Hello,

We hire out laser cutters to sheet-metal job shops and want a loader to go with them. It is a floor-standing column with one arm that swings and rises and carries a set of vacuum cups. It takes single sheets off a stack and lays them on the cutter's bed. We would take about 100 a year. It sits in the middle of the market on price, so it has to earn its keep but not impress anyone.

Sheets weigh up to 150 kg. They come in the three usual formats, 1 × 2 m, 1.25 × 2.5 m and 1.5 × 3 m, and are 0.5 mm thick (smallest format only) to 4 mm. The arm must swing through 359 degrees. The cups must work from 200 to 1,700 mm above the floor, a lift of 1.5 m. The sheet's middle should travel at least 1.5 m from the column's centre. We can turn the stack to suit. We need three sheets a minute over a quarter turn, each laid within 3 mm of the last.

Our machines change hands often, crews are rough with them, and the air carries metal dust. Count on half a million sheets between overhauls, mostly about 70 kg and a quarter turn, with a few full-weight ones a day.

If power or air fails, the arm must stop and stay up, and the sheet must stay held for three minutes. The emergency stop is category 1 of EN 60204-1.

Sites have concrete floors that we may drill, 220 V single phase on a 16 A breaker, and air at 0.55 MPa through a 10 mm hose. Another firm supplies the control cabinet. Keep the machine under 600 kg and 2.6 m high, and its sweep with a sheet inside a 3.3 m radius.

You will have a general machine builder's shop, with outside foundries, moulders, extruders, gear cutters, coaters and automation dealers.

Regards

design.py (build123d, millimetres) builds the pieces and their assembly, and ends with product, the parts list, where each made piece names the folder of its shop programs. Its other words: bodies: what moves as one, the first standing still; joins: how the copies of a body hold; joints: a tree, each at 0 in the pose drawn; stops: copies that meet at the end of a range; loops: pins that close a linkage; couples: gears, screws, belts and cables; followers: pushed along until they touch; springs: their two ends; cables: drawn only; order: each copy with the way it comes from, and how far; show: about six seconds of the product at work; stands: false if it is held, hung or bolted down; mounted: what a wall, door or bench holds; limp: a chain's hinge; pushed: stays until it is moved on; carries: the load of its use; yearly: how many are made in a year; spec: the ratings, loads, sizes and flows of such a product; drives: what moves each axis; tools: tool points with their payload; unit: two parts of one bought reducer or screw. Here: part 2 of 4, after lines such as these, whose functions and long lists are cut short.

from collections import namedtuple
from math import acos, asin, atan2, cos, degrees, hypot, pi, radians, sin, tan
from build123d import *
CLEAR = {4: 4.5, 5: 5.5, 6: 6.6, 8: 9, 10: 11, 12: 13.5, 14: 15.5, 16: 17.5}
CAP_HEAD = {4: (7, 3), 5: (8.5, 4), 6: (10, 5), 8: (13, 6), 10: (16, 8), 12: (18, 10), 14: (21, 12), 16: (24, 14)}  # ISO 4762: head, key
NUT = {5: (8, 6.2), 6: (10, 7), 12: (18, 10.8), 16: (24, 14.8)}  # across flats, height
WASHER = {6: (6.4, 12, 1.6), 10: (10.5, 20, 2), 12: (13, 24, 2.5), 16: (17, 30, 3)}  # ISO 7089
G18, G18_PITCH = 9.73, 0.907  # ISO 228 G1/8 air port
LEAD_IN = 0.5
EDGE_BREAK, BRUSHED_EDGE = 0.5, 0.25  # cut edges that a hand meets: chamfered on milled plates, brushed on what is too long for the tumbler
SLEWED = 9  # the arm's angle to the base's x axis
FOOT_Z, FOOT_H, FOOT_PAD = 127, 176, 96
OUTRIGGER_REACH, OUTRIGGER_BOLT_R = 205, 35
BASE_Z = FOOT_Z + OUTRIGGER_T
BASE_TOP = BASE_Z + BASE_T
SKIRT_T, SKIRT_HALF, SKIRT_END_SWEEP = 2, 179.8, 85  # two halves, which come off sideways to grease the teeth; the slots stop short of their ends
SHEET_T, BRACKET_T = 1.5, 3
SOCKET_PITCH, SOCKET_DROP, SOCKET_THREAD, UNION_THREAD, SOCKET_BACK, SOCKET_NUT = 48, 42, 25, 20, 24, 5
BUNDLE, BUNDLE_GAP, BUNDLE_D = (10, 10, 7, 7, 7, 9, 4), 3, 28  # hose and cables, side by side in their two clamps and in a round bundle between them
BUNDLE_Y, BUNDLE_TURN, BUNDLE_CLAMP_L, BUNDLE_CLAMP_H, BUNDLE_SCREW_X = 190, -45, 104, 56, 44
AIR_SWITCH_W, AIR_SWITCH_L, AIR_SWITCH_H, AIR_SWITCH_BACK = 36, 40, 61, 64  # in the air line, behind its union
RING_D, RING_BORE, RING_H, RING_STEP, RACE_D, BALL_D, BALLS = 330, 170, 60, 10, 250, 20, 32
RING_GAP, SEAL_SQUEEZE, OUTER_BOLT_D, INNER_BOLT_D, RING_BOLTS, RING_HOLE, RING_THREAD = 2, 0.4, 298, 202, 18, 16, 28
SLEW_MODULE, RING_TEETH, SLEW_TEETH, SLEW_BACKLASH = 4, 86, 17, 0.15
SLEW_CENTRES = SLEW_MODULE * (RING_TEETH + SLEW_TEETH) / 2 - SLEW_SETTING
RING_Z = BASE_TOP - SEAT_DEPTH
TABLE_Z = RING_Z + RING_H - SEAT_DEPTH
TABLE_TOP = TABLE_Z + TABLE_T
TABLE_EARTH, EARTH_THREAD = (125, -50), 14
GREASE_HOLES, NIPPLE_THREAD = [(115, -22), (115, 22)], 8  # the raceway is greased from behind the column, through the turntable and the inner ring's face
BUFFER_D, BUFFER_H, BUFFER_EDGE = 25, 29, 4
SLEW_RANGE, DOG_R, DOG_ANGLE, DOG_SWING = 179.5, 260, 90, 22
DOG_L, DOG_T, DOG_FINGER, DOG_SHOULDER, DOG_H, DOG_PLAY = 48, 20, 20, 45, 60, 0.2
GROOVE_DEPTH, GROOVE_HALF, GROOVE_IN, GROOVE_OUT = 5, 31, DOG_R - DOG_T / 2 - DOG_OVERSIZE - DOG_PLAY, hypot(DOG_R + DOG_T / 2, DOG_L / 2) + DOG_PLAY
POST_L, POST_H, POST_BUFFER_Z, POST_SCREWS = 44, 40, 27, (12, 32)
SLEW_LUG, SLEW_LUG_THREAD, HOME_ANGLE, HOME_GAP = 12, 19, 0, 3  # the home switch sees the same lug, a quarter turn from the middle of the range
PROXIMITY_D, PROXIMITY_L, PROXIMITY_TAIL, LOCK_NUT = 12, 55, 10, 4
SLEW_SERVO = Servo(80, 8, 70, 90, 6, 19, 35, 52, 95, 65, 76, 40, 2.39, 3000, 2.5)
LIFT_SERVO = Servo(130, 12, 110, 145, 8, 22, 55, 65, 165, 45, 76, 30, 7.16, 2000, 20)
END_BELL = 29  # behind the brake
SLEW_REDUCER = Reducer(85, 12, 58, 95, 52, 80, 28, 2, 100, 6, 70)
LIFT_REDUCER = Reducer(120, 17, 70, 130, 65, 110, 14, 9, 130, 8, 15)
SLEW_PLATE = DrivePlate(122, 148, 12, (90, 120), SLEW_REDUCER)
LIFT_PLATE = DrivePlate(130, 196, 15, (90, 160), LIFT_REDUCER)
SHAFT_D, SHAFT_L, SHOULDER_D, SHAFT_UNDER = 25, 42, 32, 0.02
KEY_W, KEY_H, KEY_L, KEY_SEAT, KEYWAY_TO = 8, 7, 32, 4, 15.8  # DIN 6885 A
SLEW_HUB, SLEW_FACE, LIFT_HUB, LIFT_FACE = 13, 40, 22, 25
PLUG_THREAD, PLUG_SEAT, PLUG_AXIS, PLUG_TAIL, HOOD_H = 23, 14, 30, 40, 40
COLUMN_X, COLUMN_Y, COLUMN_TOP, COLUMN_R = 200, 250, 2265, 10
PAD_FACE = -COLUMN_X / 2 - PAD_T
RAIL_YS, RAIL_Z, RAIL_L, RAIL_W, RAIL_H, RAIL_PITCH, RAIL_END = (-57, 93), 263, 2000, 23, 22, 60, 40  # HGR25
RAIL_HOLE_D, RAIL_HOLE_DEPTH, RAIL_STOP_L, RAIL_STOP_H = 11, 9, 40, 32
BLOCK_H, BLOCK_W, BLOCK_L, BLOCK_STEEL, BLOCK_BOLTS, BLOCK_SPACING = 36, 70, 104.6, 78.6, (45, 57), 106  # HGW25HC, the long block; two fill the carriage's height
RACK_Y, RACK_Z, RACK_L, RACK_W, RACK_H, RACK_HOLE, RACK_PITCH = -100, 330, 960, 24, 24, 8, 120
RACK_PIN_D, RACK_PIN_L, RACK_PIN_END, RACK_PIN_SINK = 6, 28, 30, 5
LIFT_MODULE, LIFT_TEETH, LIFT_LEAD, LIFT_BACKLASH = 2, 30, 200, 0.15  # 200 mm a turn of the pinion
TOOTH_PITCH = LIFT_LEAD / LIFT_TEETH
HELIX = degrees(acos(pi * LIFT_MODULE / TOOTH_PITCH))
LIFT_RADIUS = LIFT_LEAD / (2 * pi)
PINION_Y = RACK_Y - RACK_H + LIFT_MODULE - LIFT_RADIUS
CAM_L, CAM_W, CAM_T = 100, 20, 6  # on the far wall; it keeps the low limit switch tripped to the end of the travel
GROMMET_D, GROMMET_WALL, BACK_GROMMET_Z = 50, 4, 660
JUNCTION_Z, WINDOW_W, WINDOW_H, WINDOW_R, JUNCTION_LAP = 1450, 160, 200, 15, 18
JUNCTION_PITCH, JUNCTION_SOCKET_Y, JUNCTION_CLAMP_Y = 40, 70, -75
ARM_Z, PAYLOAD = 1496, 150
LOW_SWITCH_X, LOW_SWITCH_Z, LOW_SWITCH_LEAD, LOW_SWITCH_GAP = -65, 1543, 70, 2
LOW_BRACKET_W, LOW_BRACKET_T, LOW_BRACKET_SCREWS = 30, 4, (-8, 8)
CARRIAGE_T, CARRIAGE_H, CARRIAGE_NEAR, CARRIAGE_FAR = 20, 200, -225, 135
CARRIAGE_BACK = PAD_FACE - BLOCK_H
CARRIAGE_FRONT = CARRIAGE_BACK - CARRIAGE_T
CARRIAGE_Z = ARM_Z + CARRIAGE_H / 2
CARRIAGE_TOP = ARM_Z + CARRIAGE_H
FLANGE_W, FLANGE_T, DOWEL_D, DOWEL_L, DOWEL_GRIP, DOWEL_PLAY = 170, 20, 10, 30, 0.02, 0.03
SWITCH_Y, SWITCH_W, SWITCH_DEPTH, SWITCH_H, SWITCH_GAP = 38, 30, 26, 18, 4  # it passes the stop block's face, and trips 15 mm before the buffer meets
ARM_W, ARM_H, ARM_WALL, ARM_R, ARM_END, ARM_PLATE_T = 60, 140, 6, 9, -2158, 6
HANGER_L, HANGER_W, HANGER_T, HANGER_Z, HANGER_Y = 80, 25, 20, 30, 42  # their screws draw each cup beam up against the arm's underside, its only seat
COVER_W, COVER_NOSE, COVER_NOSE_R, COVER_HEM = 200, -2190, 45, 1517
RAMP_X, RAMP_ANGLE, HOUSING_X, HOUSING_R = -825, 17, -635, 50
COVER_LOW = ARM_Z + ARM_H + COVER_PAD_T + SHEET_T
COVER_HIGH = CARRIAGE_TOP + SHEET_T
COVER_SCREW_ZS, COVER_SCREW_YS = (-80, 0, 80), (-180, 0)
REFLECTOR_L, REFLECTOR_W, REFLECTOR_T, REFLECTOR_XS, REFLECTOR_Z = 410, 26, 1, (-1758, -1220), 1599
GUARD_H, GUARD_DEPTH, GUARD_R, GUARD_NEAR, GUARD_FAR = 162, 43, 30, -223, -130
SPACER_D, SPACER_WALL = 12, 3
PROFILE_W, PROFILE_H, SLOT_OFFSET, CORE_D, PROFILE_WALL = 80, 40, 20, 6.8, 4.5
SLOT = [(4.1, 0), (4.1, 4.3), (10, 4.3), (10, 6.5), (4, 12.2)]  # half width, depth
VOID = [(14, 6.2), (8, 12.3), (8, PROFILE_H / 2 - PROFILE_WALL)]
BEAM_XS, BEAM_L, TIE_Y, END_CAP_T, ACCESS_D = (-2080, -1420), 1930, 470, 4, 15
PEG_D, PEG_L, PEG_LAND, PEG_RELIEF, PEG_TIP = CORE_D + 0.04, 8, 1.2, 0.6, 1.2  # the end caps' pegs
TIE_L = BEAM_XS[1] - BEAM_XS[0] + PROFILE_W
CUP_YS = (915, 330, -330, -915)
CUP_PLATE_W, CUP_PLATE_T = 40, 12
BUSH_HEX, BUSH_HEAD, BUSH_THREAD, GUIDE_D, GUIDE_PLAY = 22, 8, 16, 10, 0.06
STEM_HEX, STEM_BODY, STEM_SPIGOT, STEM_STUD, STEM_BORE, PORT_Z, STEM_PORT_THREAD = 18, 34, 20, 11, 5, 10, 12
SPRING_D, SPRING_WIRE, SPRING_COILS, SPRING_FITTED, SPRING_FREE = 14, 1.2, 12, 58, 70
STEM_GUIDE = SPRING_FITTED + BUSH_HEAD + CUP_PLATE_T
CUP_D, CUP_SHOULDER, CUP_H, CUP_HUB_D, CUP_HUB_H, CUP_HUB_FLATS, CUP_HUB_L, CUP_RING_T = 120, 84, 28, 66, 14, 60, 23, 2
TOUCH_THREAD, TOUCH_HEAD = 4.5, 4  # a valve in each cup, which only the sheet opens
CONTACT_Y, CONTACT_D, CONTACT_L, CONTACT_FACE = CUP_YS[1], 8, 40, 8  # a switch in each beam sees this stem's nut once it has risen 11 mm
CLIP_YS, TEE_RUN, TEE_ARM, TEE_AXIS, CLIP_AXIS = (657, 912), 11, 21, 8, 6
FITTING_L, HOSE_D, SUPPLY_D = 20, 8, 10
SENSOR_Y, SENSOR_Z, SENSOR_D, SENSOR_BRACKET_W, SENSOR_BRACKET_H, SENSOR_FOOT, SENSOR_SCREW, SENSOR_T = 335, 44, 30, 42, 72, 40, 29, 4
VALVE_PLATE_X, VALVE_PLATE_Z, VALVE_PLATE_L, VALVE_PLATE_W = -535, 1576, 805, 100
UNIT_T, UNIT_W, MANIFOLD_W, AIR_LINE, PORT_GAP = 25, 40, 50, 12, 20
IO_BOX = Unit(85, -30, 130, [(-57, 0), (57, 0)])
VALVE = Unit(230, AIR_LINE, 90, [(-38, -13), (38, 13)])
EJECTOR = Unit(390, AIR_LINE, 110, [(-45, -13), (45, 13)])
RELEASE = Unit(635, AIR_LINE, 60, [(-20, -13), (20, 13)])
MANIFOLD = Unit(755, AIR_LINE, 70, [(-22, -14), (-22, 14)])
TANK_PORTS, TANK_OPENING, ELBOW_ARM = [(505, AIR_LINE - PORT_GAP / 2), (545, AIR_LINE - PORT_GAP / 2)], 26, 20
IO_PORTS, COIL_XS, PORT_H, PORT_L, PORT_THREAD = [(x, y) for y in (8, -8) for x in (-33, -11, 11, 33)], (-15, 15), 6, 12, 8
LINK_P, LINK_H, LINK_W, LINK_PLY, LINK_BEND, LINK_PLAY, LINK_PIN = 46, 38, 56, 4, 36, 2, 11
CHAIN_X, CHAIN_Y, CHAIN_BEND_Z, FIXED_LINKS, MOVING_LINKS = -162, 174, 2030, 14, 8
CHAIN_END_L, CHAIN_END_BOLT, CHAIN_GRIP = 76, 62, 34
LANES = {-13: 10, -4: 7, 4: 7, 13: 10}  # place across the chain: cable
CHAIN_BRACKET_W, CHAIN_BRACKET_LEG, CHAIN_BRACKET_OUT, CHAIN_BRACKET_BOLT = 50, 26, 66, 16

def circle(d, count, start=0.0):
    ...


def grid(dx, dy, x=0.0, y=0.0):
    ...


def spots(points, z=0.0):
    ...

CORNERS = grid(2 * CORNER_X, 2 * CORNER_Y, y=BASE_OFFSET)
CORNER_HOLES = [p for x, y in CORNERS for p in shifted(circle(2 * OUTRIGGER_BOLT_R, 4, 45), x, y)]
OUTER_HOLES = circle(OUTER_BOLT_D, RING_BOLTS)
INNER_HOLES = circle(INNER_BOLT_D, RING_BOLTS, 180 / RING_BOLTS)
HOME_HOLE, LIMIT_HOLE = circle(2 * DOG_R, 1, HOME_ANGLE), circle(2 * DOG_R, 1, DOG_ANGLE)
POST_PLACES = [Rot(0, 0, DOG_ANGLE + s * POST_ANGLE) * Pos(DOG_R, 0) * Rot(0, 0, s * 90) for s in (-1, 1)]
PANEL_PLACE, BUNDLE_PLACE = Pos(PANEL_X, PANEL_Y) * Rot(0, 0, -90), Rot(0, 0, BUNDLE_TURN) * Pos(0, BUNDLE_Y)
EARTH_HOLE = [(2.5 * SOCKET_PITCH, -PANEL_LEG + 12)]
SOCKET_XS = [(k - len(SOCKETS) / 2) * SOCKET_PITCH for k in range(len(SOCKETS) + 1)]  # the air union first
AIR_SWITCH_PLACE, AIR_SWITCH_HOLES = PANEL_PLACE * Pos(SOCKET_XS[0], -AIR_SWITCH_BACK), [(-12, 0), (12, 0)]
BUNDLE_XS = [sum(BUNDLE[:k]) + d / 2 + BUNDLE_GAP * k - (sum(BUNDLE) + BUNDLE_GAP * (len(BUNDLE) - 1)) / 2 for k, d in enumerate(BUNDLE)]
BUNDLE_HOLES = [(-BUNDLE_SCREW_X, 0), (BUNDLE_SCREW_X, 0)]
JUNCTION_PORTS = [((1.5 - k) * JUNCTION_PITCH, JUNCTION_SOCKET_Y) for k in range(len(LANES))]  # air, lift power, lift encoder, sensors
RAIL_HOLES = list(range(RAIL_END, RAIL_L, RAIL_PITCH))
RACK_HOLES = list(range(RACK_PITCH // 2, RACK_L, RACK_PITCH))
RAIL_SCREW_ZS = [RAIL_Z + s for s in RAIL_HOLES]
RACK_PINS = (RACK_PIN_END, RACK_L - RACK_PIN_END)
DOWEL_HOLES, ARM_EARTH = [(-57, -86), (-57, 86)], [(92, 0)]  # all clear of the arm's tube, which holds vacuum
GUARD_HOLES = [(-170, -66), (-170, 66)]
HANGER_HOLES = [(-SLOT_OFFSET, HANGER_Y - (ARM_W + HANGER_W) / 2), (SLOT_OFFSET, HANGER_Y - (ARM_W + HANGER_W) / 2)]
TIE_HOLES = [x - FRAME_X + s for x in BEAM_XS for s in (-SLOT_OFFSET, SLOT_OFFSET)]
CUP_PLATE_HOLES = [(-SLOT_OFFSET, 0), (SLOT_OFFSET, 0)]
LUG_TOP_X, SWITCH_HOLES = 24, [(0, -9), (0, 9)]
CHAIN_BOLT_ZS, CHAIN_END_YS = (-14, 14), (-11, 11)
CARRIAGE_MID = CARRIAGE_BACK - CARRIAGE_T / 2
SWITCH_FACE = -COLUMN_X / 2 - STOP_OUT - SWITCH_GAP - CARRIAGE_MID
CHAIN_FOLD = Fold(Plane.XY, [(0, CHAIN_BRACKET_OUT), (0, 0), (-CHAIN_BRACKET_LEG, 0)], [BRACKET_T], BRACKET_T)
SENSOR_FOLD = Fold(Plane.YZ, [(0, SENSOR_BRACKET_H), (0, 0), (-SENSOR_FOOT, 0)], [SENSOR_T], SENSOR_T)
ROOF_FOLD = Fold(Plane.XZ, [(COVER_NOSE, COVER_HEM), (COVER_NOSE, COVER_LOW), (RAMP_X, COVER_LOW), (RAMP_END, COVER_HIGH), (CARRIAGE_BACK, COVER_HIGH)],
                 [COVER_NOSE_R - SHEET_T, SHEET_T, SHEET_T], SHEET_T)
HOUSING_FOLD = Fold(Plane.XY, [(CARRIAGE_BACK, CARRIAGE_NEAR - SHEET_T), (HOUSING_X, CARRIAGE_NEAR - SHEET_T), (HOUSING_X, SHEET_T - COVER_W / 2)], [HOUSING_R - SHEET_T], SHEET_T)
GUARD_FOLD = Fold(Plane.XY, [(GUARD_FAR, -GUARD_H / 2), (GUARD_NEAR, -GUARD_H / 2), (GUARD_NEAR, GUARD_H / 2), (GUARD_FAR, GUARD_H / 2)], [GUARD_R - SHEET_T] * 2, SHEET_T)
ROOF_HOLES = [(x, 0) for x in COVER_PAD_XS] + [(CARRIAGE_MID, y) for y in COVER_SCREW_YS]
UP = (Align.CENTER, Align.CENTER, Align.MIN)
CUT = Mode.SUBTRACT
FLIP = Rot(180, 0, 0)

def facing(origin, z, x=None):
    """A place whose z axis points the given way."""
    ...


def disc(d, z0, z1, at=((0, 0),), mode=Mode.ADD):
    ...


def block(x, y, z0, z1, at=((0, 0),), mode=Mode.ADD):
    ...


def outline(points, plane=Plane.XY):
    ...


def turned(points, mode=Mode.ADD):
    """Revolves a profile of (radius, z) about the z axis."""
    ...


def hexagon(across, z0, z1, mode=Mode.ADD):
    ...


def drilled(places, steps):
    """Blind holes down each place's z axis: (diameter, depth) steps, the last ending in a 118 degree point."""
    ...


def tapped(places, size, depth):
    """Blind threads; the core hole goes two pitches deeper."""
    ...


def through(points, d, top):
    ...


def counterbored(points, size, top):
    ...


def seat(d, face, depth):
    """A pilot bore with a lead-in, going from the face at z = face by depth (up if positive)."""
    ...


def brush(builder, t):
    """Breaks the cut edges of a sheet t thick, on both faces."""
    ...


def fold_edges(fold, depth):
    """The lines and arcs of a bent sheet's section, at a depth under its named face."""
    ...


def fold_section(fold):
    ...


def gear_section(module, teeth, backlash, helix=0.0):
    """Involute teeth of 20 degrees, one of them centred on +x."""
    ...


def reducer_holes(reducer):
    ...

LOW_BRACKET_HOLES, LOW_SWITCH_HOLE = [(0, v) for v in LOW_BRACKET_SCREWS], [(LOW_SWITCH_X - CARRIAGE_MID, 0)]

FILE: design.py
def manifold_ports():
    """Mouth, the way out, and the depth of the passage: inlet, two outlets, and the vacuum switch, whose hole joins them."""
    end, z = MANIFOLD.length / 2, UNIT_T / 2
    return [((-end, 0, z), (-1, 0, 0), end + 8), *[((end, s * PORT_GAP / 2, z), (1, 0, 0), end - 2) for s in (-1, 1)], ((6, MANIFOLD_W / 2, z), (0, 1, 0), (MANIFOLD_W + PORT_GAP) / 2 + 3)]


G18_CORE, SWITCH_PORT_THREAD = 8.8, 5


def make_vacuum_manifold():
    with BuildPart() as manifold:
        with BuildSketch():
            Rectangle(MANIFOLD.length, MANIFOLD_W)
        extrude(amount=UNIT_T)
        through(MANIFOLD.screws, CLEAR[4], UNIT_T)
        for at, out, depth in manifold_ports():
            drilled([facing(at, out)], [(G18, PORT_THREAD), (G18_CORE, depth)])
    return manifold.part


def make_chain_bracket():
    with BuildPart() as bracket:
        extrude(fold_section(CHAIN_FOLD), CHAIN_BRACKET_W / 2, both=True)
        with BuildSketch(Plane.XZ):
            with Locations(*[(-CHAIN_BRACKET_BOLT, z) for z in CHAIN_BOLT_ZS]):
                Circle(CLEAR[6] / 2)
        extrude(amount=-BRACKET_T, mode=CUT)
        with BuildSketch(Plane.YZ):
            with Locations(*[(CHAIN_Y - CARRIAGE_FAR + y, 0) for y in CHAIN_END_YS]):
                Circle(CLEAR[5] / 2)
        extrude(amount=-BRACKET_T, mode=CUT)
    return bracket.part


# ---- Covers; their origin is on the slew axis ----
def make_cover_roof(brushed=True):
    inner = COVER_W / 2 - SHEET_T
    with BuildPart() as roof:
        extrude(fold_section(ROOF_FOLD), inner, both=True)
        with BuildSketch(Plane.XY.offset(CARRIAGE_TOP)) as lid:  # over the lift motor
            with Locations((CARRIAGE_BACK, -inner)):
                Rectangle(CARRIAGE_BACK - HOUSING_X - SHEET_T, -inner - CARRIAGE_NEAR, align=Align.MAX)
            fillet(lid.vertices().group_by(Axis.X)[0].sort_by(Axis.Y)[0], HOUSING_R - SHEET_T)
        extrude(amount=SHEET_T)
        if brushed:  # its two free ends; its sides lie in the welds
            across = roof.edges().filter_by(Axis.Y)
            chamfer(across.group_by(Axis.Z)[0] + across.group_by(Axis.X)[-1], BRUSHED_EDGE)
        through(ROOF_HOLES, CLEAR[5], COVER_HIGH)
        block(2 * (CARRIAGE_T + 2), SWITCH_W + 4, CARRIAGE_TOP, COVER_HIGH, [(CARRIAGE_BACK, SWITCH_Y)], CUT)  # lifts off past the limit switch
    return roof.part


def cover_side(end, brushed):
    edges = fold_edges(ROOF_FOLD._replace(line=ROOF_FOLD.line[:-1] + [(end, COVER_HIGH)]), 0)
    with BuildPart() as side:
        with BuildSketch():
            with BuildLine():
                add(edges)
                Polyline((end, COVER_HIGH), (end, COVER_HEM), (COVER_NOSE, COVER_HEM))
            make_face()
        extrude(amount=SHEET_T, dir=(0, 0, 1))
        if brushed:
            brush(side, SHEET_T)
    return side.part


def make_cover_near_side(brushed=True):
    return cover_side(HOUSING_X, brushed)


def make_cover_far_side(brushed=True):
    return cover_side(CARRIAGE_FRONT, brushed)


def make_motor_housing(brushed=True):
    with BuildPart() as wall:
        extrude(fold_section(HOUSING_FOLD), CARRIAGE_H + SHEET_T, dir=(0, 0, 1))
        if brushed:
            brush(wall, SHEET_T)
        with BuildSketch(Plane.XZ.offset(-CARRIAGE_NEAR)):
            with Locations(*[(CARRIAGE_MID, CARRIAGE_H / 2 + z) for z in COVER_SCREW_ZS]):
                Circle(CLEAR[5] / 2)
        extrude(amount=SHEET_T, mode=CUT)
    return wall.part


def make_guard_band():
    with BuildPart() as band:
        extrude(fold_section(GUARD_FOLD), GUARD_DEPTH, dir=(0, 0, 1))
    return band.part


def make_guard_back():
    with BuildPart() as back:
        with BuildSketch() as sketch:
            with Locations((GUARD_NEAR, 0)):
                Rectangle(GUARD_FAR - GUARD_NEAR, GUARD_H, align=(Align.MIN, Align.CENTER))
            fillet(sketch.vertices().group_by(Axis.X)[0], GUARD_R)
        extrude(amount=SHEET_T)
        through(GUARD_HOLES, CLEAR[5], SHEET_T)
    return back.part


def sleeve(d, wall, length):
    with BuildPart() as tube:
        with BuildSketch():
            Circle(d / 2)
            Circle(d / 2 - wall, mode=CUT)
        extrude(amount=length)
    return tube.part


def make_guard_spacer():
    return sleeve(SPACER_D, SPACER_WALL, GUARD_DEPTH)


# ---- Cup frame ----
def profile_lines():
    """Outline and middle void of the 40 x 80 profile, from one quarter."""
    w, h, edge = PROFILE_W / 2, PROFILE_H / 2, 1
    side = [(w - depth, half) for half, depth in SLOT[::-1]]
    top = [(SLOT_OFFSET + half, h - depth) for half, depth in SLOT] + [(SLOT_OFFSET - half, h - depth) for half, depth in SLOT[::-1]]
    whole = lambda q: q + [(-u, v) for u, v in q[::-1]] + [(-u, -v) for u, v in q] + [(u, -v) for u, v in q[::-1]]
    return whole(side + [(w, h - edge), (w - edge, h)] + top), whole(VOID)


CORES = [(-SLOT_OFFSET, 0), (SLOT_OFFSET, 0)]


def profile_section():
    outer, void = profile_lines()
    with BuildSketch(Plane.YZ) as sketch:
        Polygon(*outer, align=None)
        Polygon(*void, align=None, mode=CUT)
        with Locations(*CORES):
            Circle(CORE_D / 2, mode=CUT)
    return sketch.sketch


def make_cup_beam():
    section = profile_section()
    with BuildPart() as beam:
        extrude(section, BEAM_L / 2, both=True)
        disc(ACCESS_D, -PROFILE_H / 2, 0, [(y, 0) for y in CUP_YS], CUT)  # the stems rise into the beam
        with Locations(facing((CONTACT_Y, -PROFILE_W / 2, 0), (0, 1, 0))):  # thread for the contact switch
            Cylinder(CONTACT_D / 2, PROFILE_W / 2, align=UP, mode=CUT)
    return beam.part


def make_tie_beam():
    section = profile_section()
    with BuildPart() as beam:
        extrude(section, TIE_L / 2, both=True)
        disc(CLEAR[8], -PROFILE_H / 2, 0, [(x, 0) for x in TIE_HOLES], CUT)
        with Locations(*spots([(x, 0) for x in TIE_HOLES], PROFILE_H / 2)):
            CounterSinkHole(ACCESS_D / 2, ACCESS_D / 2 + EDGE_BREAK, PROFILE_H / 2, 90)
    return beam.part


def make_cup_plate():
    """Drawn underside up: the beam lies on z = 0."""
    with BuildPart() as plate:
        with BuildSketch():
            Rectangle(PROFILE_W, CUP_PLATE_W)
        extrude(amount=CUP_PLATE_T)
        through([(0, 0)], BUSH_THREAD, CUP_PLATE_T)
        counterbored(CUP_PLATE_HOLES, 6, CUP_PLATE_T)
    return plate.part


RELIEF = {BUSH_THREAD: (13.8, 3), 12: (9.5, 3), 6: (4.5, 2)}  # thread reliefs: diameter, width


def thread_end(d, shoulder, tip):
    """The profile of a threaded end from its shoulder: relief, thread and a chamfer to the root."""
    (neck, width), way = RELIEF[d], 1 if tip > shoulder else -1
    fall = (d - neck) / 2
    return [(neck / 2, shoulder), (neck / 2, shoulder + way * width), (d / 2, shoulder + way * width), (d / 2, tip - way * fall), (neck / 2, tip)]


def make_guide_bush():
    with BuildPart() as bush:
        hexagon(BUSH_HEX, -BUSH_HEAD, 0)
        turned([(0, 0), *thread_end(BUSH_THREAD, 0, CUP_PLATE_T), (0, CUP_PLATE_T)])
        seat(GUIDE_D, -BUSH_HEAD, BUSH_HEAD + CUP_PLATE_T)
    return bush.part


STEM_ROD = GUIDE_D - GUIDE_PLAY
STEM_SHOULDER = STEM_BODY + STEM_GUIDE
STEM_PASSAGE = STEM_SPIGOT + PORT_Z + 5


def make_cup_stem():
    with BuildPart() as stem:
        hexagon(STEM_HEX, 0, STEM_BODY)
        turned([(0, STEM_BODY), (STEM_ROD / 2, STEM_BODY), (STEM_ROD / 2, STEM_SHOULDER - LEAD_IN), (STEM_ROD / 2 - LEAD_IN, STEM_SHOULDER),
                *thread_end(6, STEM_SHOULDER, STEM_SHOULDER + STEM_STUD), (0, STEM_SHOULDER + STEM_STUD)])
        turned([(0, 0), *thread_end(12, 0, -STEM_SPIGOT), (0, -STEM_SPIGOT)])
        drilled([Pos(0, 0, -STEM_SPIGOT) * FLIP], [(STEM_BORE, STEM_PASSAGE)])  # vacuum passage
        tapped([facing((0, STEM_HEX / 2, PORT_Z), (0, 1, 0))], 6, STEM_PORT_THREAD)
    return stem.part


def make_stem_spring():
    return sleeve(SPRING_D, SPRING_WIRE, SPRING_FITTED)


def make_sensor_bracket():
    with BuildPart() as bracket:
        extrude(fold_section(SENSOR_FOLD), SENSOR_BRACKET_W / 2, both=True)
        fillet(bracket.edges().filter_by(Axis.Y).group_by(Axis.Z)[-1], 6)
        disc(CLEAR[6], 0, SENSOR_T, [(0, -SENSOR_SCREW)], CUT)
        with BuildSketch(Plane.XZ):
            with Locations((0, SENSOR_Z)):
                SlotCenterToCenter(14, SENSOR_D + 0.5, rotation=90)
        extrude(amount=SENSOR_T, mode=CUT)
    return bracket.part


# ---- Standard fasteners ----
def shank(d, length):
    tip = min(0.6, 0.12 * d)
    return [(0, -length), (d / 2 - tip, -length), (d / 2, tip - length), (d / 2, 0)]


def make_cap_screw(d, length):
    head, key = CAP_HEAD[d]
    with BuildPart() as screw:
        turned(shank(d, length) + [(head / 2, 0), (head / 2, 0.9 * d), (head / 2 - 0.1 * d, d), (0, d)])
        hexagon(key, 0.45 * d, d, CUT)
    return screw.part


def make_button_screw(length):
    with BuildPart() as screw:
        turned(shank(5, length) + [(4.75, 0), (4.75, 0.4), (4.3, 1.1), (1.9, 2.75), (0, 2.75)])
        hexagon(3, 1.1, 2.75, CUT)
    return screw.part


def make_countersunk_screw(length):
    with BuildPart() as screw:
        turned(shank(8, length)[:-1] + [(4, -4.96), (8.96, 0), (0, 0)])
        hexagon(5, -3.5, 0, CUT)
    return screw.part


def make_set_screw(length):
    with BuildPart() as screw:
        turned(shank(6, length) + [(0, 0)])
        hexagon(3, -3, 0, CUT)
    return screw.part


def make_nut(d, size=None):
    across, height = size or NUT[d]
    edge = across * 0.08 * tan(pi / 6)
    with BuildPart() as nut:
        hexagon(across, 0, height)
        turned([(d / 2, 0), (across / 2, 0), (across * 0.58, edge), (across * 0.58, height - edge), (across / 2, height), (d / 2, height)], Mode.INTERSECT)
    return nut.part


def make_washer(d):
    bore, outside, thickness = WASHER[d]
    return sleeve(outside, (outside - bore) / 2, thickness)


def make_dowel(d, length):
    r, edge = d / 2, d / 10
    with BuildPart() as dowel:
        turned([(0, 0), (r - edge, 0), (r, edge), (r, length - edge), (r - edge, length), (0, length)])
    return dowel.part


def make_grease_nipple():  # DIN 71412 A M6
    with BuildPart() as nipple:
        hexagon(7, 0, 3)
        turned(shank(6, 5.5) + [(3, 3), (2.2, 5), (3.25, 7.5), (2, 10.5), (0, 10.5)])
    return nipple.part


def make_slot_nut(d, length=20, holes=((0, 0),)):
    """z = 0 is the profile's face; the slot runs along x."""
    half = [(3.9, -1.5), (3.9, -SLOT[1][1]), (8, -SLOT[1][1]), (8, -7.5), (4.5, -11)]
    with BuildPart() as nut:
        extrude(outline(half + [(-u, v) for u, v in half[::-1]], Plane.YZ), length / 2, both=True)
        disc(d, -11, 0, holes, CUT)
    return nut.part


def make_eye_bolt():  # DIN 580 M16
    with BuildPart() as eye:
        turned(shank(16, 27) + [(17.5, 0), (17.5, 5), (11, 13), (0, 13)])
        with Locations(Pos(0, 0, 31) * Rot(90, 0, 0) * Rot(0, 0, 90)):
            Torus(24.5, 7)
    return eye.part


def make_levelling_foot():
    r = FOOT_PAD / 2
    with BuildPart() as foot:
        turned([(0, 0), (r - 2, 0), (r, 2), (r, 6), (r - 3, 9), (29, 10), (16, 27), (8, 27), (8, FOOT_H - 1), (7, FOOT_H), (0, FOOT_H)])
        hexagon(22, 27, 36)
        disc(CLEAR[10], 0, 12, circle(76, 2, 90), CUT)  # for M10 floor anchors
    return foot.part


# ---- Slewing ring ----
def raceway():
    with Locations((0, 0, RING_H / 2)):
        Torus(RACE_D / 2, BALL_D / 2, mode=CUT)


def make_slew_ring_gear():
    top = RING_H - RING_STEP
    with BuildPart() as ring:
        extrude(Pos(0, 0, RING_STEP) * gear_section(SLEW_MODULE, RING_TEETH, SLEW_BACKLASH), top - RING_STEP, dir=(0, 0, 1))
        disc(RING_D, 0, RING_STEP)
        disc(RACE_D + RING_GAP, 0, top, mode=CUT)
        raceway()
        disc(14, 0, RING_THREAD, OUTER_HOLES, CUT)
    return ring.part


def make_slew_ring_inner():
    with BuildPart() as ring:
        disc(RACE_D - RING_GAP, RING_STEP, RING_H)
        disc(RING_BORE, 0, RING_H, mode=CUT)
        raceway()
        through(INNER_HOLES, RING_HOLE, RING_H)
        disc(4, RING_H / 2, RING_H, GREASE_HOLES, CUT)
    return ring.part


def make_slew_ring_balls():
    with BuildPart() as balls:
        disc(RACE_D + 1.2, RING_H / 2 - 12, RING_H / 2 + 12)  # cage
        disc(RACE_D - 1.2, 0, RING_H, mode=CUT)
        with Locations((0, 0, RING_H / 2)), PolarLocations(RACE_D / 2, BALLS, 180 / BALLS):
            Sphere(BALL_D / 2 - 0.04, rotation=(0, 90, 0))
    return balls.part


def make_slew_ring_seal():
    return sleeve(RACE_D + RING_GAP + SEAL_SQUEEZE, RING_GAP + SEAL_SQUEEZE, 4)


# ---- Servo motors; z = 0 is the flange, and the shaft points to -z ----
def notched(size, screw_circle, screw):
    """A square whose corners are cut back for four screws."""
    with BuildSketch() as sketch:
        Rectangle(size, size)
        notch = size - screw_circle * cos(pi / 4) + CAP_HEAD[screw][0] + 3
        with Locations(*grid(size, size)):
            RectangleRounded(notch, notch, 6, mode=CUT)
    return sketch.face()


def servo_section(servo):
    return notched(servo.flange, servo.circle, servo.screw)


def power_socket(servo):
    return facing((0, servo.flange / 2, servo.length - 35), (0, 1, 0), (0, 0, 1))


def make_servo_stator(servo):
    section = servo_section(servo)
    with BuildPart() as stator:
        with BuildSketch():
            RectangleRounded(servo.flange, servo.flange, 6)
        extrude(amount=servo.plate)
        extrude(section, servo.length, dir=(0, 0, 1))
        disc(servo.pilot - 0.04, -3, 0)
        through(circle(servo.circle, 4, 45), CLEAR[servo.screw], servo.plate)
        disc(servo.shaft + 0.06, -3, servo.length, mode=CUT)
        disc(servo.rotor + 1, 25, servo.length - 25, mode=CUT)
        with Locations(power_socket(servo)):
            Cylinder(PLUG_THREAD / 2, PLUG_SEAT, align=UP)
    return stator.part


def make_servo_rotor(servo):
    back = servo.length + servo.brake
    with BuildPart() as rotor:
        turned(shank(servo.shaft, servo.reach) + [(servo.shaft / 2, back + 4), (0, back + 4)])
        disc(servo.rotor, 25.2, servo.length - 25.2)  # magnets
        disc(40, back + 4, back + 6)  # code disc
        disc(0.7 * servo.flange, servo.length + 6, servo.length + 12)  # brake disc
    return rotor.part


def make_servo_brake(servo):
    section, back = servo_section(servo), servo.length + servo.brake
    with BuildPart() as brake:
        disc(0.75 * servo.flange, servo.length, back)
        for z0, z1 in ((servo.length + LEAD_IN, back - END_BELL - LEAD_IN), (back - END_BELL, back)):  # housing and end bell, with a seam before each
            extrude(Pos(0, 0, z0) * section, z1 - z0, dir=(0, 0, 1))
        disc(servo.shaft + 1, servo.length, back, mode=CUT)
        disc(0.7 * servo.flange + 2, servo.length + 5.7, servo.length + 12.3, mode=CUT)
    return brake.part


def make_servo_encoder(servo):
    back = servo.length + servo.brake
    with BuildPart() as cap:
        extrude(Pos(0, 0, back) * servo_section(servo), 8, dir=(0, 0, 1))
        disc(servo.cap_d, back, back + servo.cap_h)
        fillet(cap.edges().group_by(Axis.Z)[-1], 3)
        disc(5, back + 8, back + 11, grid(servo.flange - 8, servo.flange / 2 + 3))  # heads of the cap's screws
        disc(PLUG_THREAD, back + servo.cap_h, back + servo.cap_h + PLUG_SEAT)
        disc(44, back, back + 10, mode=CUT)
    return cap.part


def make_power_plug():
    """An M23 elbow: the cable leaves along +x."""
    with BuildPart() as plug:
        disc(28, 3, 20)
        disc(22, 20, PLUG_AXIS + 11)
        with Locations(facing((0, 0, PLUG_AXIS), (1, 0, 0))):
            Cylinder(9, PLUG_TAIL, align=UP)
        disc(PLUG_THREAD, 0, PLUG_SEAT, mode=CUT)
    return plug.part


def make_encoder_plug():
    with BuildPart() as plug:
        turned([(PLUG_THREAD / 2, 0), (35, 0), (35, 4), (18, HOOD_H - 4), (7, HOOD_H), (0, HOOD_H), (0, PLUG_SEAT + 1), (PLUG_THREAD / 2, PLUG_SEAT + 1)])
    return plug.part


# ---- Planetary reducers; z = 0 is the mounting face, and the output points to -z ----
CARRIER_Z, SUN_D, COUPLING_D = (8, 40), 14, 52
CLAMP_R, CLAMP_SEAT, CLAMP_DROP, SLIT = 17, 6, 15, 1.5


def clamp_seat(reducer):
    """Where the screw that shuts the input hub on the motor shaft bears; its head points to +x."""
    return facing((CLAMP_SEAT, CLAMP_R, reducer.body + reducer.adapter - CLAMP_DROP), (1, 0, 0))


def make_reducer_case(reducer):
    section = notched(reducer.size, reducer.circle, reducer.screw)
    with BuildPart() as case:
        with BuildSketch():
            RectangleRounded(reducer.size, reducer.size, 4)
        extrude(amount=reducer.flange)
        extrude(section, reducer.body, dir=(0, 0, 1))
        disc(CAP_HEAD[reducer.screw][0], reducer.flange, reducer.flange + reducer.screw, reducer_holes(reducer))  # heads of the flange's own screws
        turned(shank(reducer.pilot - 0.04, reducer.nose) + [(0, 0)])
        disc(SHOULDER_D + 0.06, -reducer.nose, CARRIER_Z[0], mode=CUT)
        disc(reducer.size * 0.7 + 1, CARRIER_Z[0] - 0.2, CARRIER_Z[1] + 0.2, mode=CUT)
        disc(SUN_D + 0.06, CARRIER_Z[1], reducer.body, mode=CUT)
        disc(reducer.screw, 0, reducer.flange, reducer_holes(reducer), CUT)
    return case.part


def make_reducer_adapter(reducer, servo):
    top = reducer.body + reducer.adapter
    with BuildPart() as adapter:
        with BuildSketch(Plane.XY.offset(reducer.body)):
            RectangleRounded(reducer.adapter_size, reducer.adapter_size, 4)
        extrude(amount=reducer.adapter)
        disc(COUPLING_D + 6, reducer.body, top, mode=CUT)
        seat(servo.pilot, top, -4)
        disc(servo.screw, top - 18, top, circle(servo.circle, 4, 45), CUT)
        with Locations(clamp_seat(reducer)):
            Cylinder(5, reducer.adapter_size, align=UP, mode=CUT)  # way in for the key
    return adapter.part


def make_reducer_output(reducer):
    shoulder = -reducer.nose - reducer.shoulder
    with BuildPart() as shaft:
        disc(reducer.size * 0.7, *CARRIER_Z)  # planet carrier
        disc(SHOULDER_D, shoulder, CARRIER_Z[0])
        turned([(r, z + shoulder) for r, z in shank(SHAFT_D - SHAFT_UNDER, SHAFT_L)] + [(0, shoulder)])
        disc(SUN_D + 1, CARRIER_Z[0] + 10, CARRIER_Z[1], mode=CUT)
        disc(8, shoulder - SHAFT_L, shoulder - SHAFT_L + 19, mode=CUT)
        with BuildSketch(Plane.YZ.offset(SHAFT_D / 2 - KEY_SEAT)):
            with Locations((0, shoulder - SHAFT_L / 2)):
                SlotOverall(KEY_L, KEY_W, rotation=90)
        extrude(amount=KEY_H, mode=CUT)
    return shaft.part


def make_reducer_input(reducer, servo):
    top = reducer.body + reducer.adapter
    with BuildPart() as sun:
        disc(SUN_D, CARRIER_Z[0] + 10.5, reducer.body + 0.2)
        disc(COUPLING_D, reducer.body + 0.2, top - 6)
        disc(servo.shaft, top - servo.reach - 1, top, mode=CUT)
        block(SLIT, COUPLING_D / 2, reducer.body + 6, top, [(0, COUPLING_D / 4)], CUT)
        drilled([clamp_seat(reducer) * Pos(0, 0, 20)], [(10, 20), (CLEAR[5], 20 + CLAMP_SEAT), (5, 50)])
    return sun.part


def make_key():
    with BuildPart() as key:
        with BuildSketch(Plane.YZ):
            SlotOverall(KEY_L, KEY_W, rotation=90)
        extrude(amount=KEY_H)
    return key.part


# ---- Guides and rack; they run along x and stand on z = 0 ----
def rail_section(play=0.0):
    w = RAIL_W / 2
    half = [(w + play, -play), (w + play, 7), (w - 3 + play, 10), (w - 3 + play, 14), (w + play, 17), (w + play, RAIL_H - 2), (w - 2 + play, RAIL_H + play)]
    return outline(half + [(-u, v) for u, v in half[::-1]], Plane.YZ)


def make_rail():
    with BuildPart() as rail:
        extrude(rail_section(), RAIL_L, dir=(1, 0, 0))
        with Locations(*[(x, 0, RAIL_H) for x in RAIL_HOLES]):
            CounterBoreHole(3.5, RAIL_HOLE_D / 2, RAIL_HOLE_DEPTH, RAIL_H)
    return rail.part


def make_rail_cap():
    with BuildPart() as cap:
        disc(RAIL_HOLE_D, -2.5, 0)
    return cap.part


def make_guide_block():
    with BuildPart() as guide:
        block(BLOCK_L, 52, 5.5, BLOCK_H - 1)
        block(BLOCK_STEEL, BLOCK_W, BLOCK_H - 14, BLOCK_H)
        extrude(rail_section(0.05), BLOCK_L, both=True, mode=CUT)
        through(grid(*BLOCK_BOLTS), 8, BLOCK_H)
        with Locations(*[facing((s * (BLOCK_STEEL / 2 + 6), 26, BLOCK_H - 14), (0, 1, 0)) for s in (-1, 1)]):  # grease nipples in the end caps' sides
            Cylinder(3.2, 9, align=UP)
    return guide.part


RAIL_STOP_SCREWS = [(-11, 0), (11, 0)]


def make_rail_stop():
    with BuildPart() as stop:
        block(RAIL_STOP_L, 32, 6, RAIL_STOP_H)
        chamfer(stop.edges().filter_by(Axis.X).group_by(Axis.Z)[-1], 2)
        extrude(rail_section(0.05), RAIL_STOP_L, both=True, mode=CUT)
        disc(6, RAIL_H, RAIL_STOP_H, RAIL_STOP_SCREWS, CUT)
    return stop.part


def make_rack():
    """Its back is y = 0 and its teeth point to -y; a gap is centred on x = 0 at half height."""
    slope, lean = tan(radians(20)) / cos(radians(HELIX)), tan(radians(HELIX))
    pitch_line, gap = LIFT_MODULE - RACK_H, TOOTH_PITCH / 4
    teeth = []
    for x in (k * TOOTH_PITCH + lean * RACK_W / 2 for k in range(-2, round(RACK_L / TOOTH_PITCH) + 3)):
        teeth += [(x + s * (gap - rise * slope), pitch_line + rise) for s, rise in ((-1, -LIFT_MODULE), (-1, 1.25 * LIFT_MODULE), (1, 1.25 * LIFT_MODULE), (1, -LIFT_MODULE))]
    with BuildPart() as rack:
        add(Solid.extrude(outline(teeth + [(teeth[-1][0], 0), (teeth[0][0], 0)]), (-lean * RACK_W, 0, RACK_W)))
        block(RACK_L, 3 * RACK_H, -1, RACK_W + 1, [(RACK_L / 2, 0)], Mode.INTERSECT)
        counterbored([(x, -RACK_HOLE) for x in RACK_HOLES], 6, RACK_W)
        through([(x, -RACK_HOLE) for x in RACK_PINS], RACK_PIN_D + DOWEL_GRIP, RACK_W)
    return rack.part

def make_buffer(d=BUFFER_D, height=BUFFER_H, stud=6, reach=10):
    with BuildPart() as buffer:
        turned(shank(stud, reach) + [(d / 2, 0), (d / 2, height - BUFFER_EDGE), (d / 2 - BUFFER_EDGE, height), (0, height)])
    return buffer.part


# ---- Cable chain; a link runs along x from its pin, z is along the pins, and +y is the inside of the loop ----
def side_plates(x0, x1, inner, outer):
    for s in (-1, 1):
        block(x1 - x0, LINK_H, *sorted((s * inner, s * outer)), [((x0 + x1) / 2, 0)])


def link_eyes(x, toward, outside):
    """The overlapping half of both side plates round one pin."""
    inner, outer = (LINK_W / 2 - LINK_PLY + 0.1, LINK_W / 2) if outside else (LINK_W / 2 - 2 * LINK_PLY, LINK_W / 2 - LINK_PLY - 0.1)
    side_plates(*sorted((x, x + toward * (LINK_H / 2 + 1))), inner, outer)
    for s in (-1, 1):
        disc(LINK_H, *sorted((s * inner, s * outer)), [(x, 0)])
    disc(LINK_PIN + (0 if outside else 0.2), -LINK_W, LINK_W, [(x, 0)], CUT)


def make_chain_link():
    clear = LINK_H / 2 + 0.5
    with BuildPart() as link:
        side_plates(clear, LINK_P - clear, LINK_W / 2 - 2 * LINK_PLY, LINK_W / 2)
        link_eyes(0, 1, False)
        link_eyes(LINK_P, -1, True)
        block(20, 5, 2 * LINK_PLY - LINK_W / 2, LINK_W / 2 - 2 * LINK_PLY, [(LINK_P / 2, s * (LINK_H - 5) / 2) for s in (-1, 1)])
    return link.part


def make_chain_end(way):
    """way: -1 before the first pin, 1 after the last."""
    inside = LINK_W / 2 - 2 * LINK_PLY
    with BuildPart() as end:
        side_plates(*sorted((way * (LINK_H / 2 + 0.5), way * CHAIN_END_L)), inside, LINK_W / 2)
        link_eyes(0, way, way < 0)
        block(2 * (CHAIN_END_L - CHAIN_END_BOLT), 5, -inside, inside, [(way * CHAIN_END_BOLT, (LINK_H - 5) / 2)])
        with Locations(*[facing((way * CHAIN_END_BOLT, LINK_H / 2, z), (0, 1, 0)) for z in CHAIN_END_YS]):
            Hole(CLEAR[5] / 2, 6)
    return end.part


def make_chain_grip():
    with BuildPart() as grip:
        with BuildSketch(Plane.YZ):
            Rectangle(LINK_H - 10, LINK_W - 4 * LINK_PLY)
            for lane, d in LANES.items():
                with Locations((0, lane)):
                    Circle(d / 2, mode=CUT)
        extrude(amount=7, both=True)
    return grip.part


def make_chain_pin():
    with BuildPart() as pin:
        turned([(0, -2 * LINK_PLY), (LINK_PIN / 2, -2 * LINK_PLY), (LINK_PIN / 2, 0), (7, 0), (6.5, 1), (2, 1), (2, -2), (0, -2)])
    return pin.part


# ---- Vacuum parts, sensors and connectors ----
def make_cup_hub():
    """z = 0 is the face that seals."""
    r = CUP_HUB_D / 2
    with BuildPart() as hub:
        turned([(6, 0), (r - 1, 0), (r, -1), (r, -CUP_HUB_H), (r - 8, -CUP_HUB_H), (r - 8, -CUP_HUB_H - 5), (r, -CUP_HUB_H - 5), (r, -CUP_HUB_L), (6, -CUP_HUB_L)])
        block(CUP_HUB_D, 10, -CUP_HUB_H, 0, [(0, s * (CUP_HUB_FLATS / 2 + 5)) for s in (-1, 1)], CUT)  # spanner flats
    return hub.part


def make_cup_valve():
    """It is screwed into the hub from below; its pin points to +z, and ends just inside the lip."""
    with BuildPart() as valve:
        hexagon(17, 0, TOUCH_HEAD)
        turned(shank(12, TOUCH_THREAD) + [(1.5, 0), (1.5, CUP_HUB_H + CUP_H - CUP_HUB_L - 1), (0, CUP_HUB_H + CUP_H - CUP_HUB_L - 1)])
        through(circle(6.5, 4), 2.5, TOUCH_HEAD)
    return valve.part


def make_cup_lip():
    r, shoulder, lip, top = CUP_HUB_D / 2, CUP_SHOULDER / 2, CUP_D / 2, -CUP_HUB_H
    with BuildPart() as cup:
        turned([(r - 8, top), (shoulder - 2, top), (shoulder, top - 2), (shoulder + 1, top - 11), (lip, top - CUP_H + 1), (lip, top - CUP_H), (lip - 3, top - CUP_H),
                (shoulder - 3, top - 14), (r, top - 12), (r, top - 5), (r - 8, top - 5)])
    return cup.part


def make_cup_ring():
    return sleeve(STEM_HEX, 2.9, CUP_RING_T)


def make_fitting(thread, reach):
    with BuildPart() as fitting:
        hexagon(14, 0, 8)
        turned(shank(thread, reach) + [(6.8, 0), (6.8, FITTING_L - 4), (5.2, FITTING_L - 4), (5.2, FITTING_L - 2), (7, FITTING_L - 2), (7, FITTING_L), (0, FITTING_L)])
        disc(thread / 2 + 0.5, -reach, FITTING_L, mode=CUT)
        disc(HOSE_D, 6, FITTING_L, mode=CUT)
    return fitting.part


def make_tank_elbow():
    """A swivel elbow; the hose leaves along +x."""
    level = ARM_PLATE_T + UNIT_T / 2
    with BuildPart() as elbow:
        hexagon(14, 0, ARM_PLATE_T + 5)
        turned(shank(G18, ARM_WALL) + [(6.8, 0), (6.8, level + 8), (0, level + 8)])
        with Locations(facing((0, 0, level), (1, 0, 0))):
            Cylinder(6.4, ELBOW_ARM, align=UP)
            Cylinder(HOSE_D / 2, ELBOW_ARM, align=UP, mode=CUT)
        disc(6, -ARM_WALL, level + 3, mode=CUT)
    return elbow.part


def make_hose_tee():
    """It is screwed down at the origin; its run lies along x, and its branch points to -y."""
    legs = [facing((TEE_RUN, TEE_RUN, TEE_AXIS), way) for way in ((1, 0, 0), (-1, 0, 0), (0, -1, 0))]
    with BuildPart() as tee:
        block(18, 18, 0, 6, [(3, 3)])
        with Locations(legs[0] * Pos(0, 0, -TEE_ARM + 3)):
            Cylinder(6.8, 2 * TEE_ARM - 6, align=UP)
        with Locations(legs[2]):
            Cylinder(6.4, TEE_ARM - 3, align=UP)
        with Locations(*[leg * Pos(0, 0, TEE_ARM - 3) for leg in legs]):
            Cylinder(7.5, 3, align=UP)
        with Locations(legs[0]):
            Cylinder(HOSE_D / 2 + 0.1, 2 * TEE_ARM, mode=CUT)
        with Locations(legs[2]):
            Cylinder(HOSE_D / 2, TEE_ARM, align=UP, mode=CUT)
        disc(CLEAR[4], 0, 6, mode=CUT)
        disc(8, 6, 16, mode=CUT)
    return tee.part


def make_hose_clip():
    with BuildPart() as clip:
        with BuildSketch(Plane.YZ):
            with Locations((-TEE_RUN, CLIP_AXIS)):
                Circle(CLIP_AXIS - 0.1)
            with Locations((-TEE_RUN, 0)):
                Rectangle(TEE_RUN + 9, 2, align=Align.MIN)
            with Locations((-TEE_RUN, CLIP_AXIS)):
                Circle(HOSE_D / 2 + 0.1, mode=CUT)
        extrude(amount=8, both=True)
        disc(CLEAR[4], 0, 2, mode=CUT)
    return clip.part


def make_end_cap():
    """The round peg locates it. The diamond peg grips only across the profile, so the pitch of the two cores may stray by 0.3."""
    with BuildPart() as cap:
        with BuildSketch():
            with Locations(CORES[0]):
                Circle(PEG_D / 2)
            with Locations(CORES[1]):
                side, land = PEG_D / 2 - PEG_RELIEF, PEG_LAND / 2
                Polygon((side, 0), (land, PEG_D / 2), (-land, PEG_D / 2), (-side, 0), (-land, -PEG_D / 2), (land, -PEG_D / 2), align=None)
        extrude(amount=-PEG_L)
        tip = Solid.revolve(outline([(PEG_D / 2 - PEG_TIP, 0), (PEG_D, 0), (PEG_D, PEG_L), (PEG_D / 2, PEG_L), (PEG_D / 2, PEG_TIP)], Plane.XZ), 360, Axis.Z)
        add([at * tip for at in spots(CORES, -PEG_L)], mode=CUT)  # lead-in, and the diamond's round lands
        with BuildSketch():
            RectangleRounded(PROFILE_W, PROFILE_H, 2)
        extrude(amount=END_CAP_T)
    return cap.part


def make_reflector():
    with BuildPart() as strip:
        with BuildSketch():
            SlotOverall(REFLECTOR_L, REFLECTOR_W)
        extrude(amount=REFLECTOR_T)
    return strip.part


def unit_body(unit, width=UNIT_W):
    block(unit.length, width, 0, UNIT_T)
    through(unit.screws, CLEAR[4], UNIT_T)


def air_ports(unit, inlets, outlets, inlet_d=HOSE_D):
    """Push-in ports on both ends."""
    for s, ys, d in ((-1, inlets, inlet_d), (1, outlets, HOSE_D)):
        with Locations(*[facing((s * unit.length / 2, y, UNIT_T / 2), (s, 0, 0)) for y in ys]):
            Cylinder(d / 2 + 3.5, PORT_L, align=UP)
            Cylinder(d / 2, PORT_L, align=UP, mode=CUT)


PAIR = (-PORT_GAP / 2, PORT_GAP / 2)


def make_valve():
    with BuildPart() as valve:
        unit_body(VALVE)
        air_ports(VALVE, [0], PAIR, SUPPLY_D)
        block(24, 30, 1, UNIT_T, [(x, UNIT_W / 2 + 15) for x in COIL_XS])  # coils
        disc(9, UNIT_T, UNIT_T + PORT_H, [(x, UNIT_W / 2 + 15) for x in COIL_XS])
    return valve.part


def make_ejector():
    with BuildPart() as ejector:
        unit_body(EJECTOR)
        air_ports(EJECTOR, PAIR[:1], PAIR[:1])
        with Locations(facing((0, -UNIT_W / 2, UNIT_T / 2), (0, -1, 0))):
            Cylinder(11, 38, align=UP)  # silencer
    return ejector.part


def make_release_valve():
    with BuildPart() as valve:
        unit_body(RELEASE)
        air_ports(RELEASE, PAIR, [0])
    return valve.part


def make_io_box():
    with BuildPart() as box:
        unit_body(IO_BOX, 30)
        disc(10, UNIT_T, UNIT_T + PORT_H, IO_PORTS)
        with Locations(facing((-IO_BOX.length / 2, 0, UNIT_T / 2), (-1, 0, 0))):
            Cylinder(8, PORT_L, align=UP)
    return box.part


def make_vacuum_switch():
    with BuildPart() as switch:
        turned(shank(G18, SWITCH_PORT_THREAD) + [(0, 0)])
        hexagon(14, 0, 6)
        disc(20, 6, 30)
    return switch.part


def make_top_switch():
    """It looks along +x."""
    with BuildPart() as switch:
        block(SWITCH_DEPTH, SWITCH_W, 0, SWITCH_H, [(SWITCH_FACE - SWITCH_DEPTH / 2, 0)])
        chamfer(switch.edges().filter_by(Axis.X).group_by(Axis.Z)[-1], 2)
        with Locations(*spots(SWITCH_HOLES, SWITCH_H)):
            CounterBoreHole(CLEAR[4] / 2, 3.75, 5)
    return switch.part


def make_proximity_switch(d=PROXIMITY_D, length=PROXIMITY_L):
    """Its face is z = 0, and it looks along -z."""
    with BuildPart() as switch:
        turned([(0, 0), (d / 2, 0), (d / 2, length), (d / 2 - 1.5, length), (d / 2 - 1.5, length + PROXIMITY_TAIL), (0, length + PROXIMITY_TAIL)])
    return switch.part


def make_frame_sensor():
    """z = 0 is the bracket's face; it looks along +z."""
    r = SENSOR_D / 2
    with BuildPart() as sensor:
        turned([(0, -18), (r, -18), (r, 16), (r - 2, 16), (r - 2, 15), (0, 15)])
    return sensor.part


def make_sensor_tail():
    with BuildPart() as tail:
        turned([(0, -18), (12.5, -18), (12.5, -30), (6, -33), (4, -42), (0, -42)])
    return tail.part


def make_socket(insert):
    """An M23 socket that goes through the panel from behind, so that it comes away with its cable. z = 0 is the panel's front."""
    r, neck, top = PLUG_THREAD / 2, SOCKET_THREAD / 2, SOCKET_NUT + 1 + PLUG_SEAT
    with BuildPart() as socket:
        hexagon(30, -BRACKET_T - 4, -BRACKET_T)
        turned([(0, -SOCKET_BACK), (9, -SOCKET_BACK), (r, -BRACKET_T - 4), (neck, -BRACKET_T), (neck, SOCKET_NUT + 1), (r, SOCKET_NUT + 1), (r, top), (r - 2, top), (r - 2, 10), (0, 10)])
        disc(3, 10, top, circle(PLUG_THREAD - 5, 1, 90 + insert.coding))  # key
        disc(1.2, 4, 10, circle(12, insert.poles), CUT)  # contacts
    return socket.part


def make_air_inlet():
    with BuildPart() as inlet:
        hexagon(24, 0, 6)
        turned(shank(UNION_THREAD, 16) + [(9, 0), (9, 22), (0, 22)])
        disc(10, -16, 22, mode=CUT)
    return inlet.part


def make_grommet(d, wall):
    r, bore = d / 2, d / 2 - GROMMET_WALL
    with BuildPart() as grommet:
        turned([(bore + 1, 3), (r + 4, 3), (r + 4, 0), (r, 0), (r, -wall), (r + 1.5, -wall), (r - 1, -wall - 3), (bore + 1, -wall - 3), (bore, -wall - 2), (bore, 2)])
    return grommet.part


def make_bundle_clamp():
    """It hangs from z = 0."""
    with BuildPart() as clamp:
        block(BUNDLE_CLAMP_L, 20, -BUNDLE_CLAMP_H, 0)
        through(BUNDLE_HOLES, CLEAR[6], 0)
        with BuildSketch(Plane.XZ):
            for x, d in zip(BUNDLE_XS, BUNDLE):
                with Locations((x, -SOCKET_DROP)):
                    Circle(d / 2)
        extrude(amount=10, both=True, mode=CUT)
    return clamp.part


def make_air_pressure_switch():
    """It hangs from z = 0; the air passes through it along y."""
    with BuildPart() as switch:
        block(AIR_SWITCH_W, AIR_SWITCH_L, -AIR_SWITCH_H, 0)
        through(AIR_SWITCH_HOLES, CLEAR[6], 0)
        with Locations(facing((0, 0, -SOCKET_DROP), (0, 1, 0))):
            Cylinder(SUPPLY_D / 2, AIR_SWITCH_L, mode=CUT)
    return switch.part


# ---- Places ----
# They are worked out with the arm along -x; POSE turns the whole until the base stands square.
POSE, BASE = Rot(0, 0, SLEWED), Rot(0, 0, -SLEWED)
OUTRIGGERS = [BASE * Pos(x, y, FOOT_Z) * Rot(0, 0, 45 + 90 * k) for k, (x, y) in enumerate(CORNERS)]
FEET = [at * Pos(OUTRIGGER_REACH, 0, -FOOT_Z) for at in OUTRIGGERS]
CORNER_BOLTS = [BASE * at for at in spots(CORNER_HOLES)]
PANEL = BASE * Pos(0, 0, BASE_Z) * PANEL_PLACE
SOCKET_PLACES = [PANEL * facing((x, 0, -SOCKET_DROP), (0, 1, 0)) for x in SOCKET_XS]
JUNCTION = facing((COLUMN_X / 2, 0, JUNCTION_Z), (1, 0, 0))
JUNCTION_PLACES = [JUNCTION * at for at in spots(JUNCTION_PORTS, BRACKET_T)]
JUNCTION_PLUGS = [at * Pos(0, 0, SOCKET_NUT + 1) * Rot(0, 0, -90) for at in JUNCTION_PLACES[1:]]
UNIONS = [SOCKET_PLACES[0], JUNCTION_PLACES[0]]
BUNDLE_CLAMPS = [BASE * Pos(0, 0, BASE_Z) * BUNDLE_PLACE, JUNCTION * Pos(0, JUNCTION_CLAMP_Y) * Rot(0, 0, 180)]
AIR_SWITCH = BASE * Pos(0, 0, BASE_Z) * AIR_SWITCH_PLACE
SKIRTS = [BASE * Pos(0, 0, BASE_TOP) * Rot(0, 0, middle - SKIRT_HALF / 2) for middle in (90, 270)]
EARTH_STUDS = [PANEL * Pos(*EARTH_HOLE[0], -BRACKET_T) * FLIP, Pos(*TABLE_EARTH, TABLE_TOP), facing((CARRIAGE_FRONT, ARM_EARTH[0][0], CARRIAGE_Z + ARM_EARTH[0][1]), (-1, 0, 0))]
RING = Pos(0, 0, RING_Z)
DOG = BASE * Rot(0, 0, DOG_ANGLE) * facing((DOG_R - DOG_T / 2, 0, BASE_TOP - GROOVE_DEPTH), (1, 0, 0))
POSTS = [BASE * Pos(0, 0, BASE_TOP) * at for at in POST_PLACES]
SLEW_BUFFERS = [at * facing((0, 0, POST_BUFFER_Z), (-1, 0, 0)) for at in POSTS]
HOME = BASE * Pos(*HOME_HOLE[0], TABLE_Z - SLEW_LUG - HOME_GAP) * FLIP
LIMIT = BASE * Pos(*LIMIT_HOLE[0], BASE_TOP - GROOVE_DEPTH - LEAD_IN) * FLIP
SLEW_DRIVE = Pos(SLEW_CENTRES, 0, TABLE_TOP + SLEW_PLATE.t)
SLEW_MOTOR = SLEW_DRIVE * Pos(0, 0, SLEW_REDUCER.body + SLEW_REDUCER.adapter)
SLEW_PINION = SLEW_DRIVE * Pos(0, 0, -SLEW_REDUCER.nose - SLEW_REDUCER.shoulder) * FLIP
LIFT_DRIVE = facing((CARRIAGE_FRONT - LIFT_PLATE.t, PINION_Y, CARRIAGE_Z), (-1, 0, 0), (0, 0, 1))
LIFT_MOTOR = LIFT_DRIVE * Pos(0, 0, LIFT_REDUCER.body + LIFT_REDUCER.adapter)
# The lift pinion is turned so that a tooth stands in a gap of the rack.
MESH_DEPTH = PAD_FACE - RACK_W / 2 - (LIFT_DRIVE.position.X + LIFT_REDUCER.nose + LIFT_REDUCER.shoulder + LIFT_HUB)
MESH_TURN = degrees(((CARRIAGE_Z - RACK_Z) % TOOTH_PITCH + MESH_DEPTH * tan(radians(HELIX))) / LIFT_RADIUS) + 90
LIFT_OUTPUT = LIFT_DRIVE * Rot(0, 0, MESH_TURN)
LIFT_PINION = LIFT_OUTPUT * Pos(0, 0, -LIFT_REDUCER.nose - LIFT_REDUCER.shoulder) * FLIP
PINIONS = [SLEW_PINION, LIFT_PINION]
CLAMP_SCREWS = [SLEW_DRIVE * clamp_seat(SLEW_REDUCER), LIFT_DRIVE * clamp_seat(LIFT_REDUCER)]
MOTORS = [(SLEW_MOTOR, SLEW_SERVO), (LIFT_MOTOR, LIFT_SERVO)]
POWER_PLUGS = [SLEW_MOTOR * power_socket(SLEW_SERVO), LIFT_MOTOR * power_socket(LIFT_SERVO) * Rot(0, 0, 90)]
ENCODER_PLUGS = [at * Pos(0, 0, servo.length + servo.brake + servo.cap_h) for at, servo in MOTORS]


def on_face(y, z, x=PAD_FACE):
    """On the column's face: x up, y across the arm, z toward its tip."""
    return facing((x, y, z), (-1, 0, 0), (0, 0, 1))


def on_carriage(x):
    return facing((x, 0, CARRIAGE_Z), (1, 0, 0))


RAIL_SCREWS = [on_face(y, z) for y in RAIL_YS for z in RAIL_SCREW_ZS]
RAIL_STOP = on_face(RAIL_YS[0], RAIL_SCREW_ZS[-1])
PLATE_FRONT, PLATE_BACK = on_carriage(CARRIAGE_FRONT), on_carriage(CARRIAGE_BACK)
SLEW_MOUNT, LIFT_MOUNT = SLEW_DRIVE * FLIP, on_carriage(CARRIAGE_FRONT - LIFT_PLATE.t) * Pos(PINION_Y, 0)
DRIVE_SCREWS = [at * hole * FLIP for at, size in ((SLEW_MOUNT, SLEW_PLATE), (LIFT_MOUNT, LIFT_PLATE)) for hole in spots(grid(*size.pitches))]
TOP_SWITCH, LOW_SWITCH = Pos(CARRIAGE_MID, SWITCH_Y, CARRIAGE_TOP), facing((LOW_SWITCH_X, COLUMN_Y / 2 + CAM_T + LOW_SWITCH_GAP, LOW_SWITCH_Z), (0, 1, 0))
LOW_BRACKET = facing((CARRIAGE_MID, CARRIAGE_FAR, LOW_SWITCH_Z), (0, 1, 0))
SWITCH_NUTS = [BASE * Pos(*HOME_HOLE[0], BASE_TOP), BASE * Pos(*LIMIT_HOLE[0], BASE_Z) * FLIP, LOW_BRACKET * Pos(*LOW_SWITCH_HOLE[0], LOW_BRACKET_T)]
HANGERS = [Pos(x, 0, ARM_Z + HANGER_Z) * Rot(0, 0, a) * Pos(0, (ARM_W + HANGER_W) / 2) for x in BEAM_XS for a in (0, 180)]
HANGER_SCREWS = [at * hole for at in HANGERS for hole in spots(HANGER_HOLES, HANGER_T)]
VALVE_PLATE = facing((VALVE_PLATE_X, ARM_W / 2, VALVE_PLATE_Z), (0, 1, 0), (-1, 0, 0))
UNITS = VALVE_PLATE * Pos(0, 0, ARM_PLATE_T)
MANIFOLD_PORTS = [UNITS * Pos(MANIFOLD.x, MANIFOLD.y) * facing(at, out) for at, out, _ in manifold_ports()]
TANK_ELBOWS = [VALVE_PLATE * at * Rot(0, 0, turn) for at, turn in zip(spots(TANK_PORTS), (180, 0))]
ROOF_SCREWS = [Pos(x, y, COVER_LOW if x < RAMP_X else COVER_HIGH) for x, y in ROOF_HOLES]
SIDE_SCREWS = [facing((CARRIAGE_MID, CARRIAGE_NEAR - SHEET_T, CARRIAGE_Z + z), (0, -1, 0)) for z in COVER_SCREW_ZS]
ACROSS = Rot(0, 0, 90)
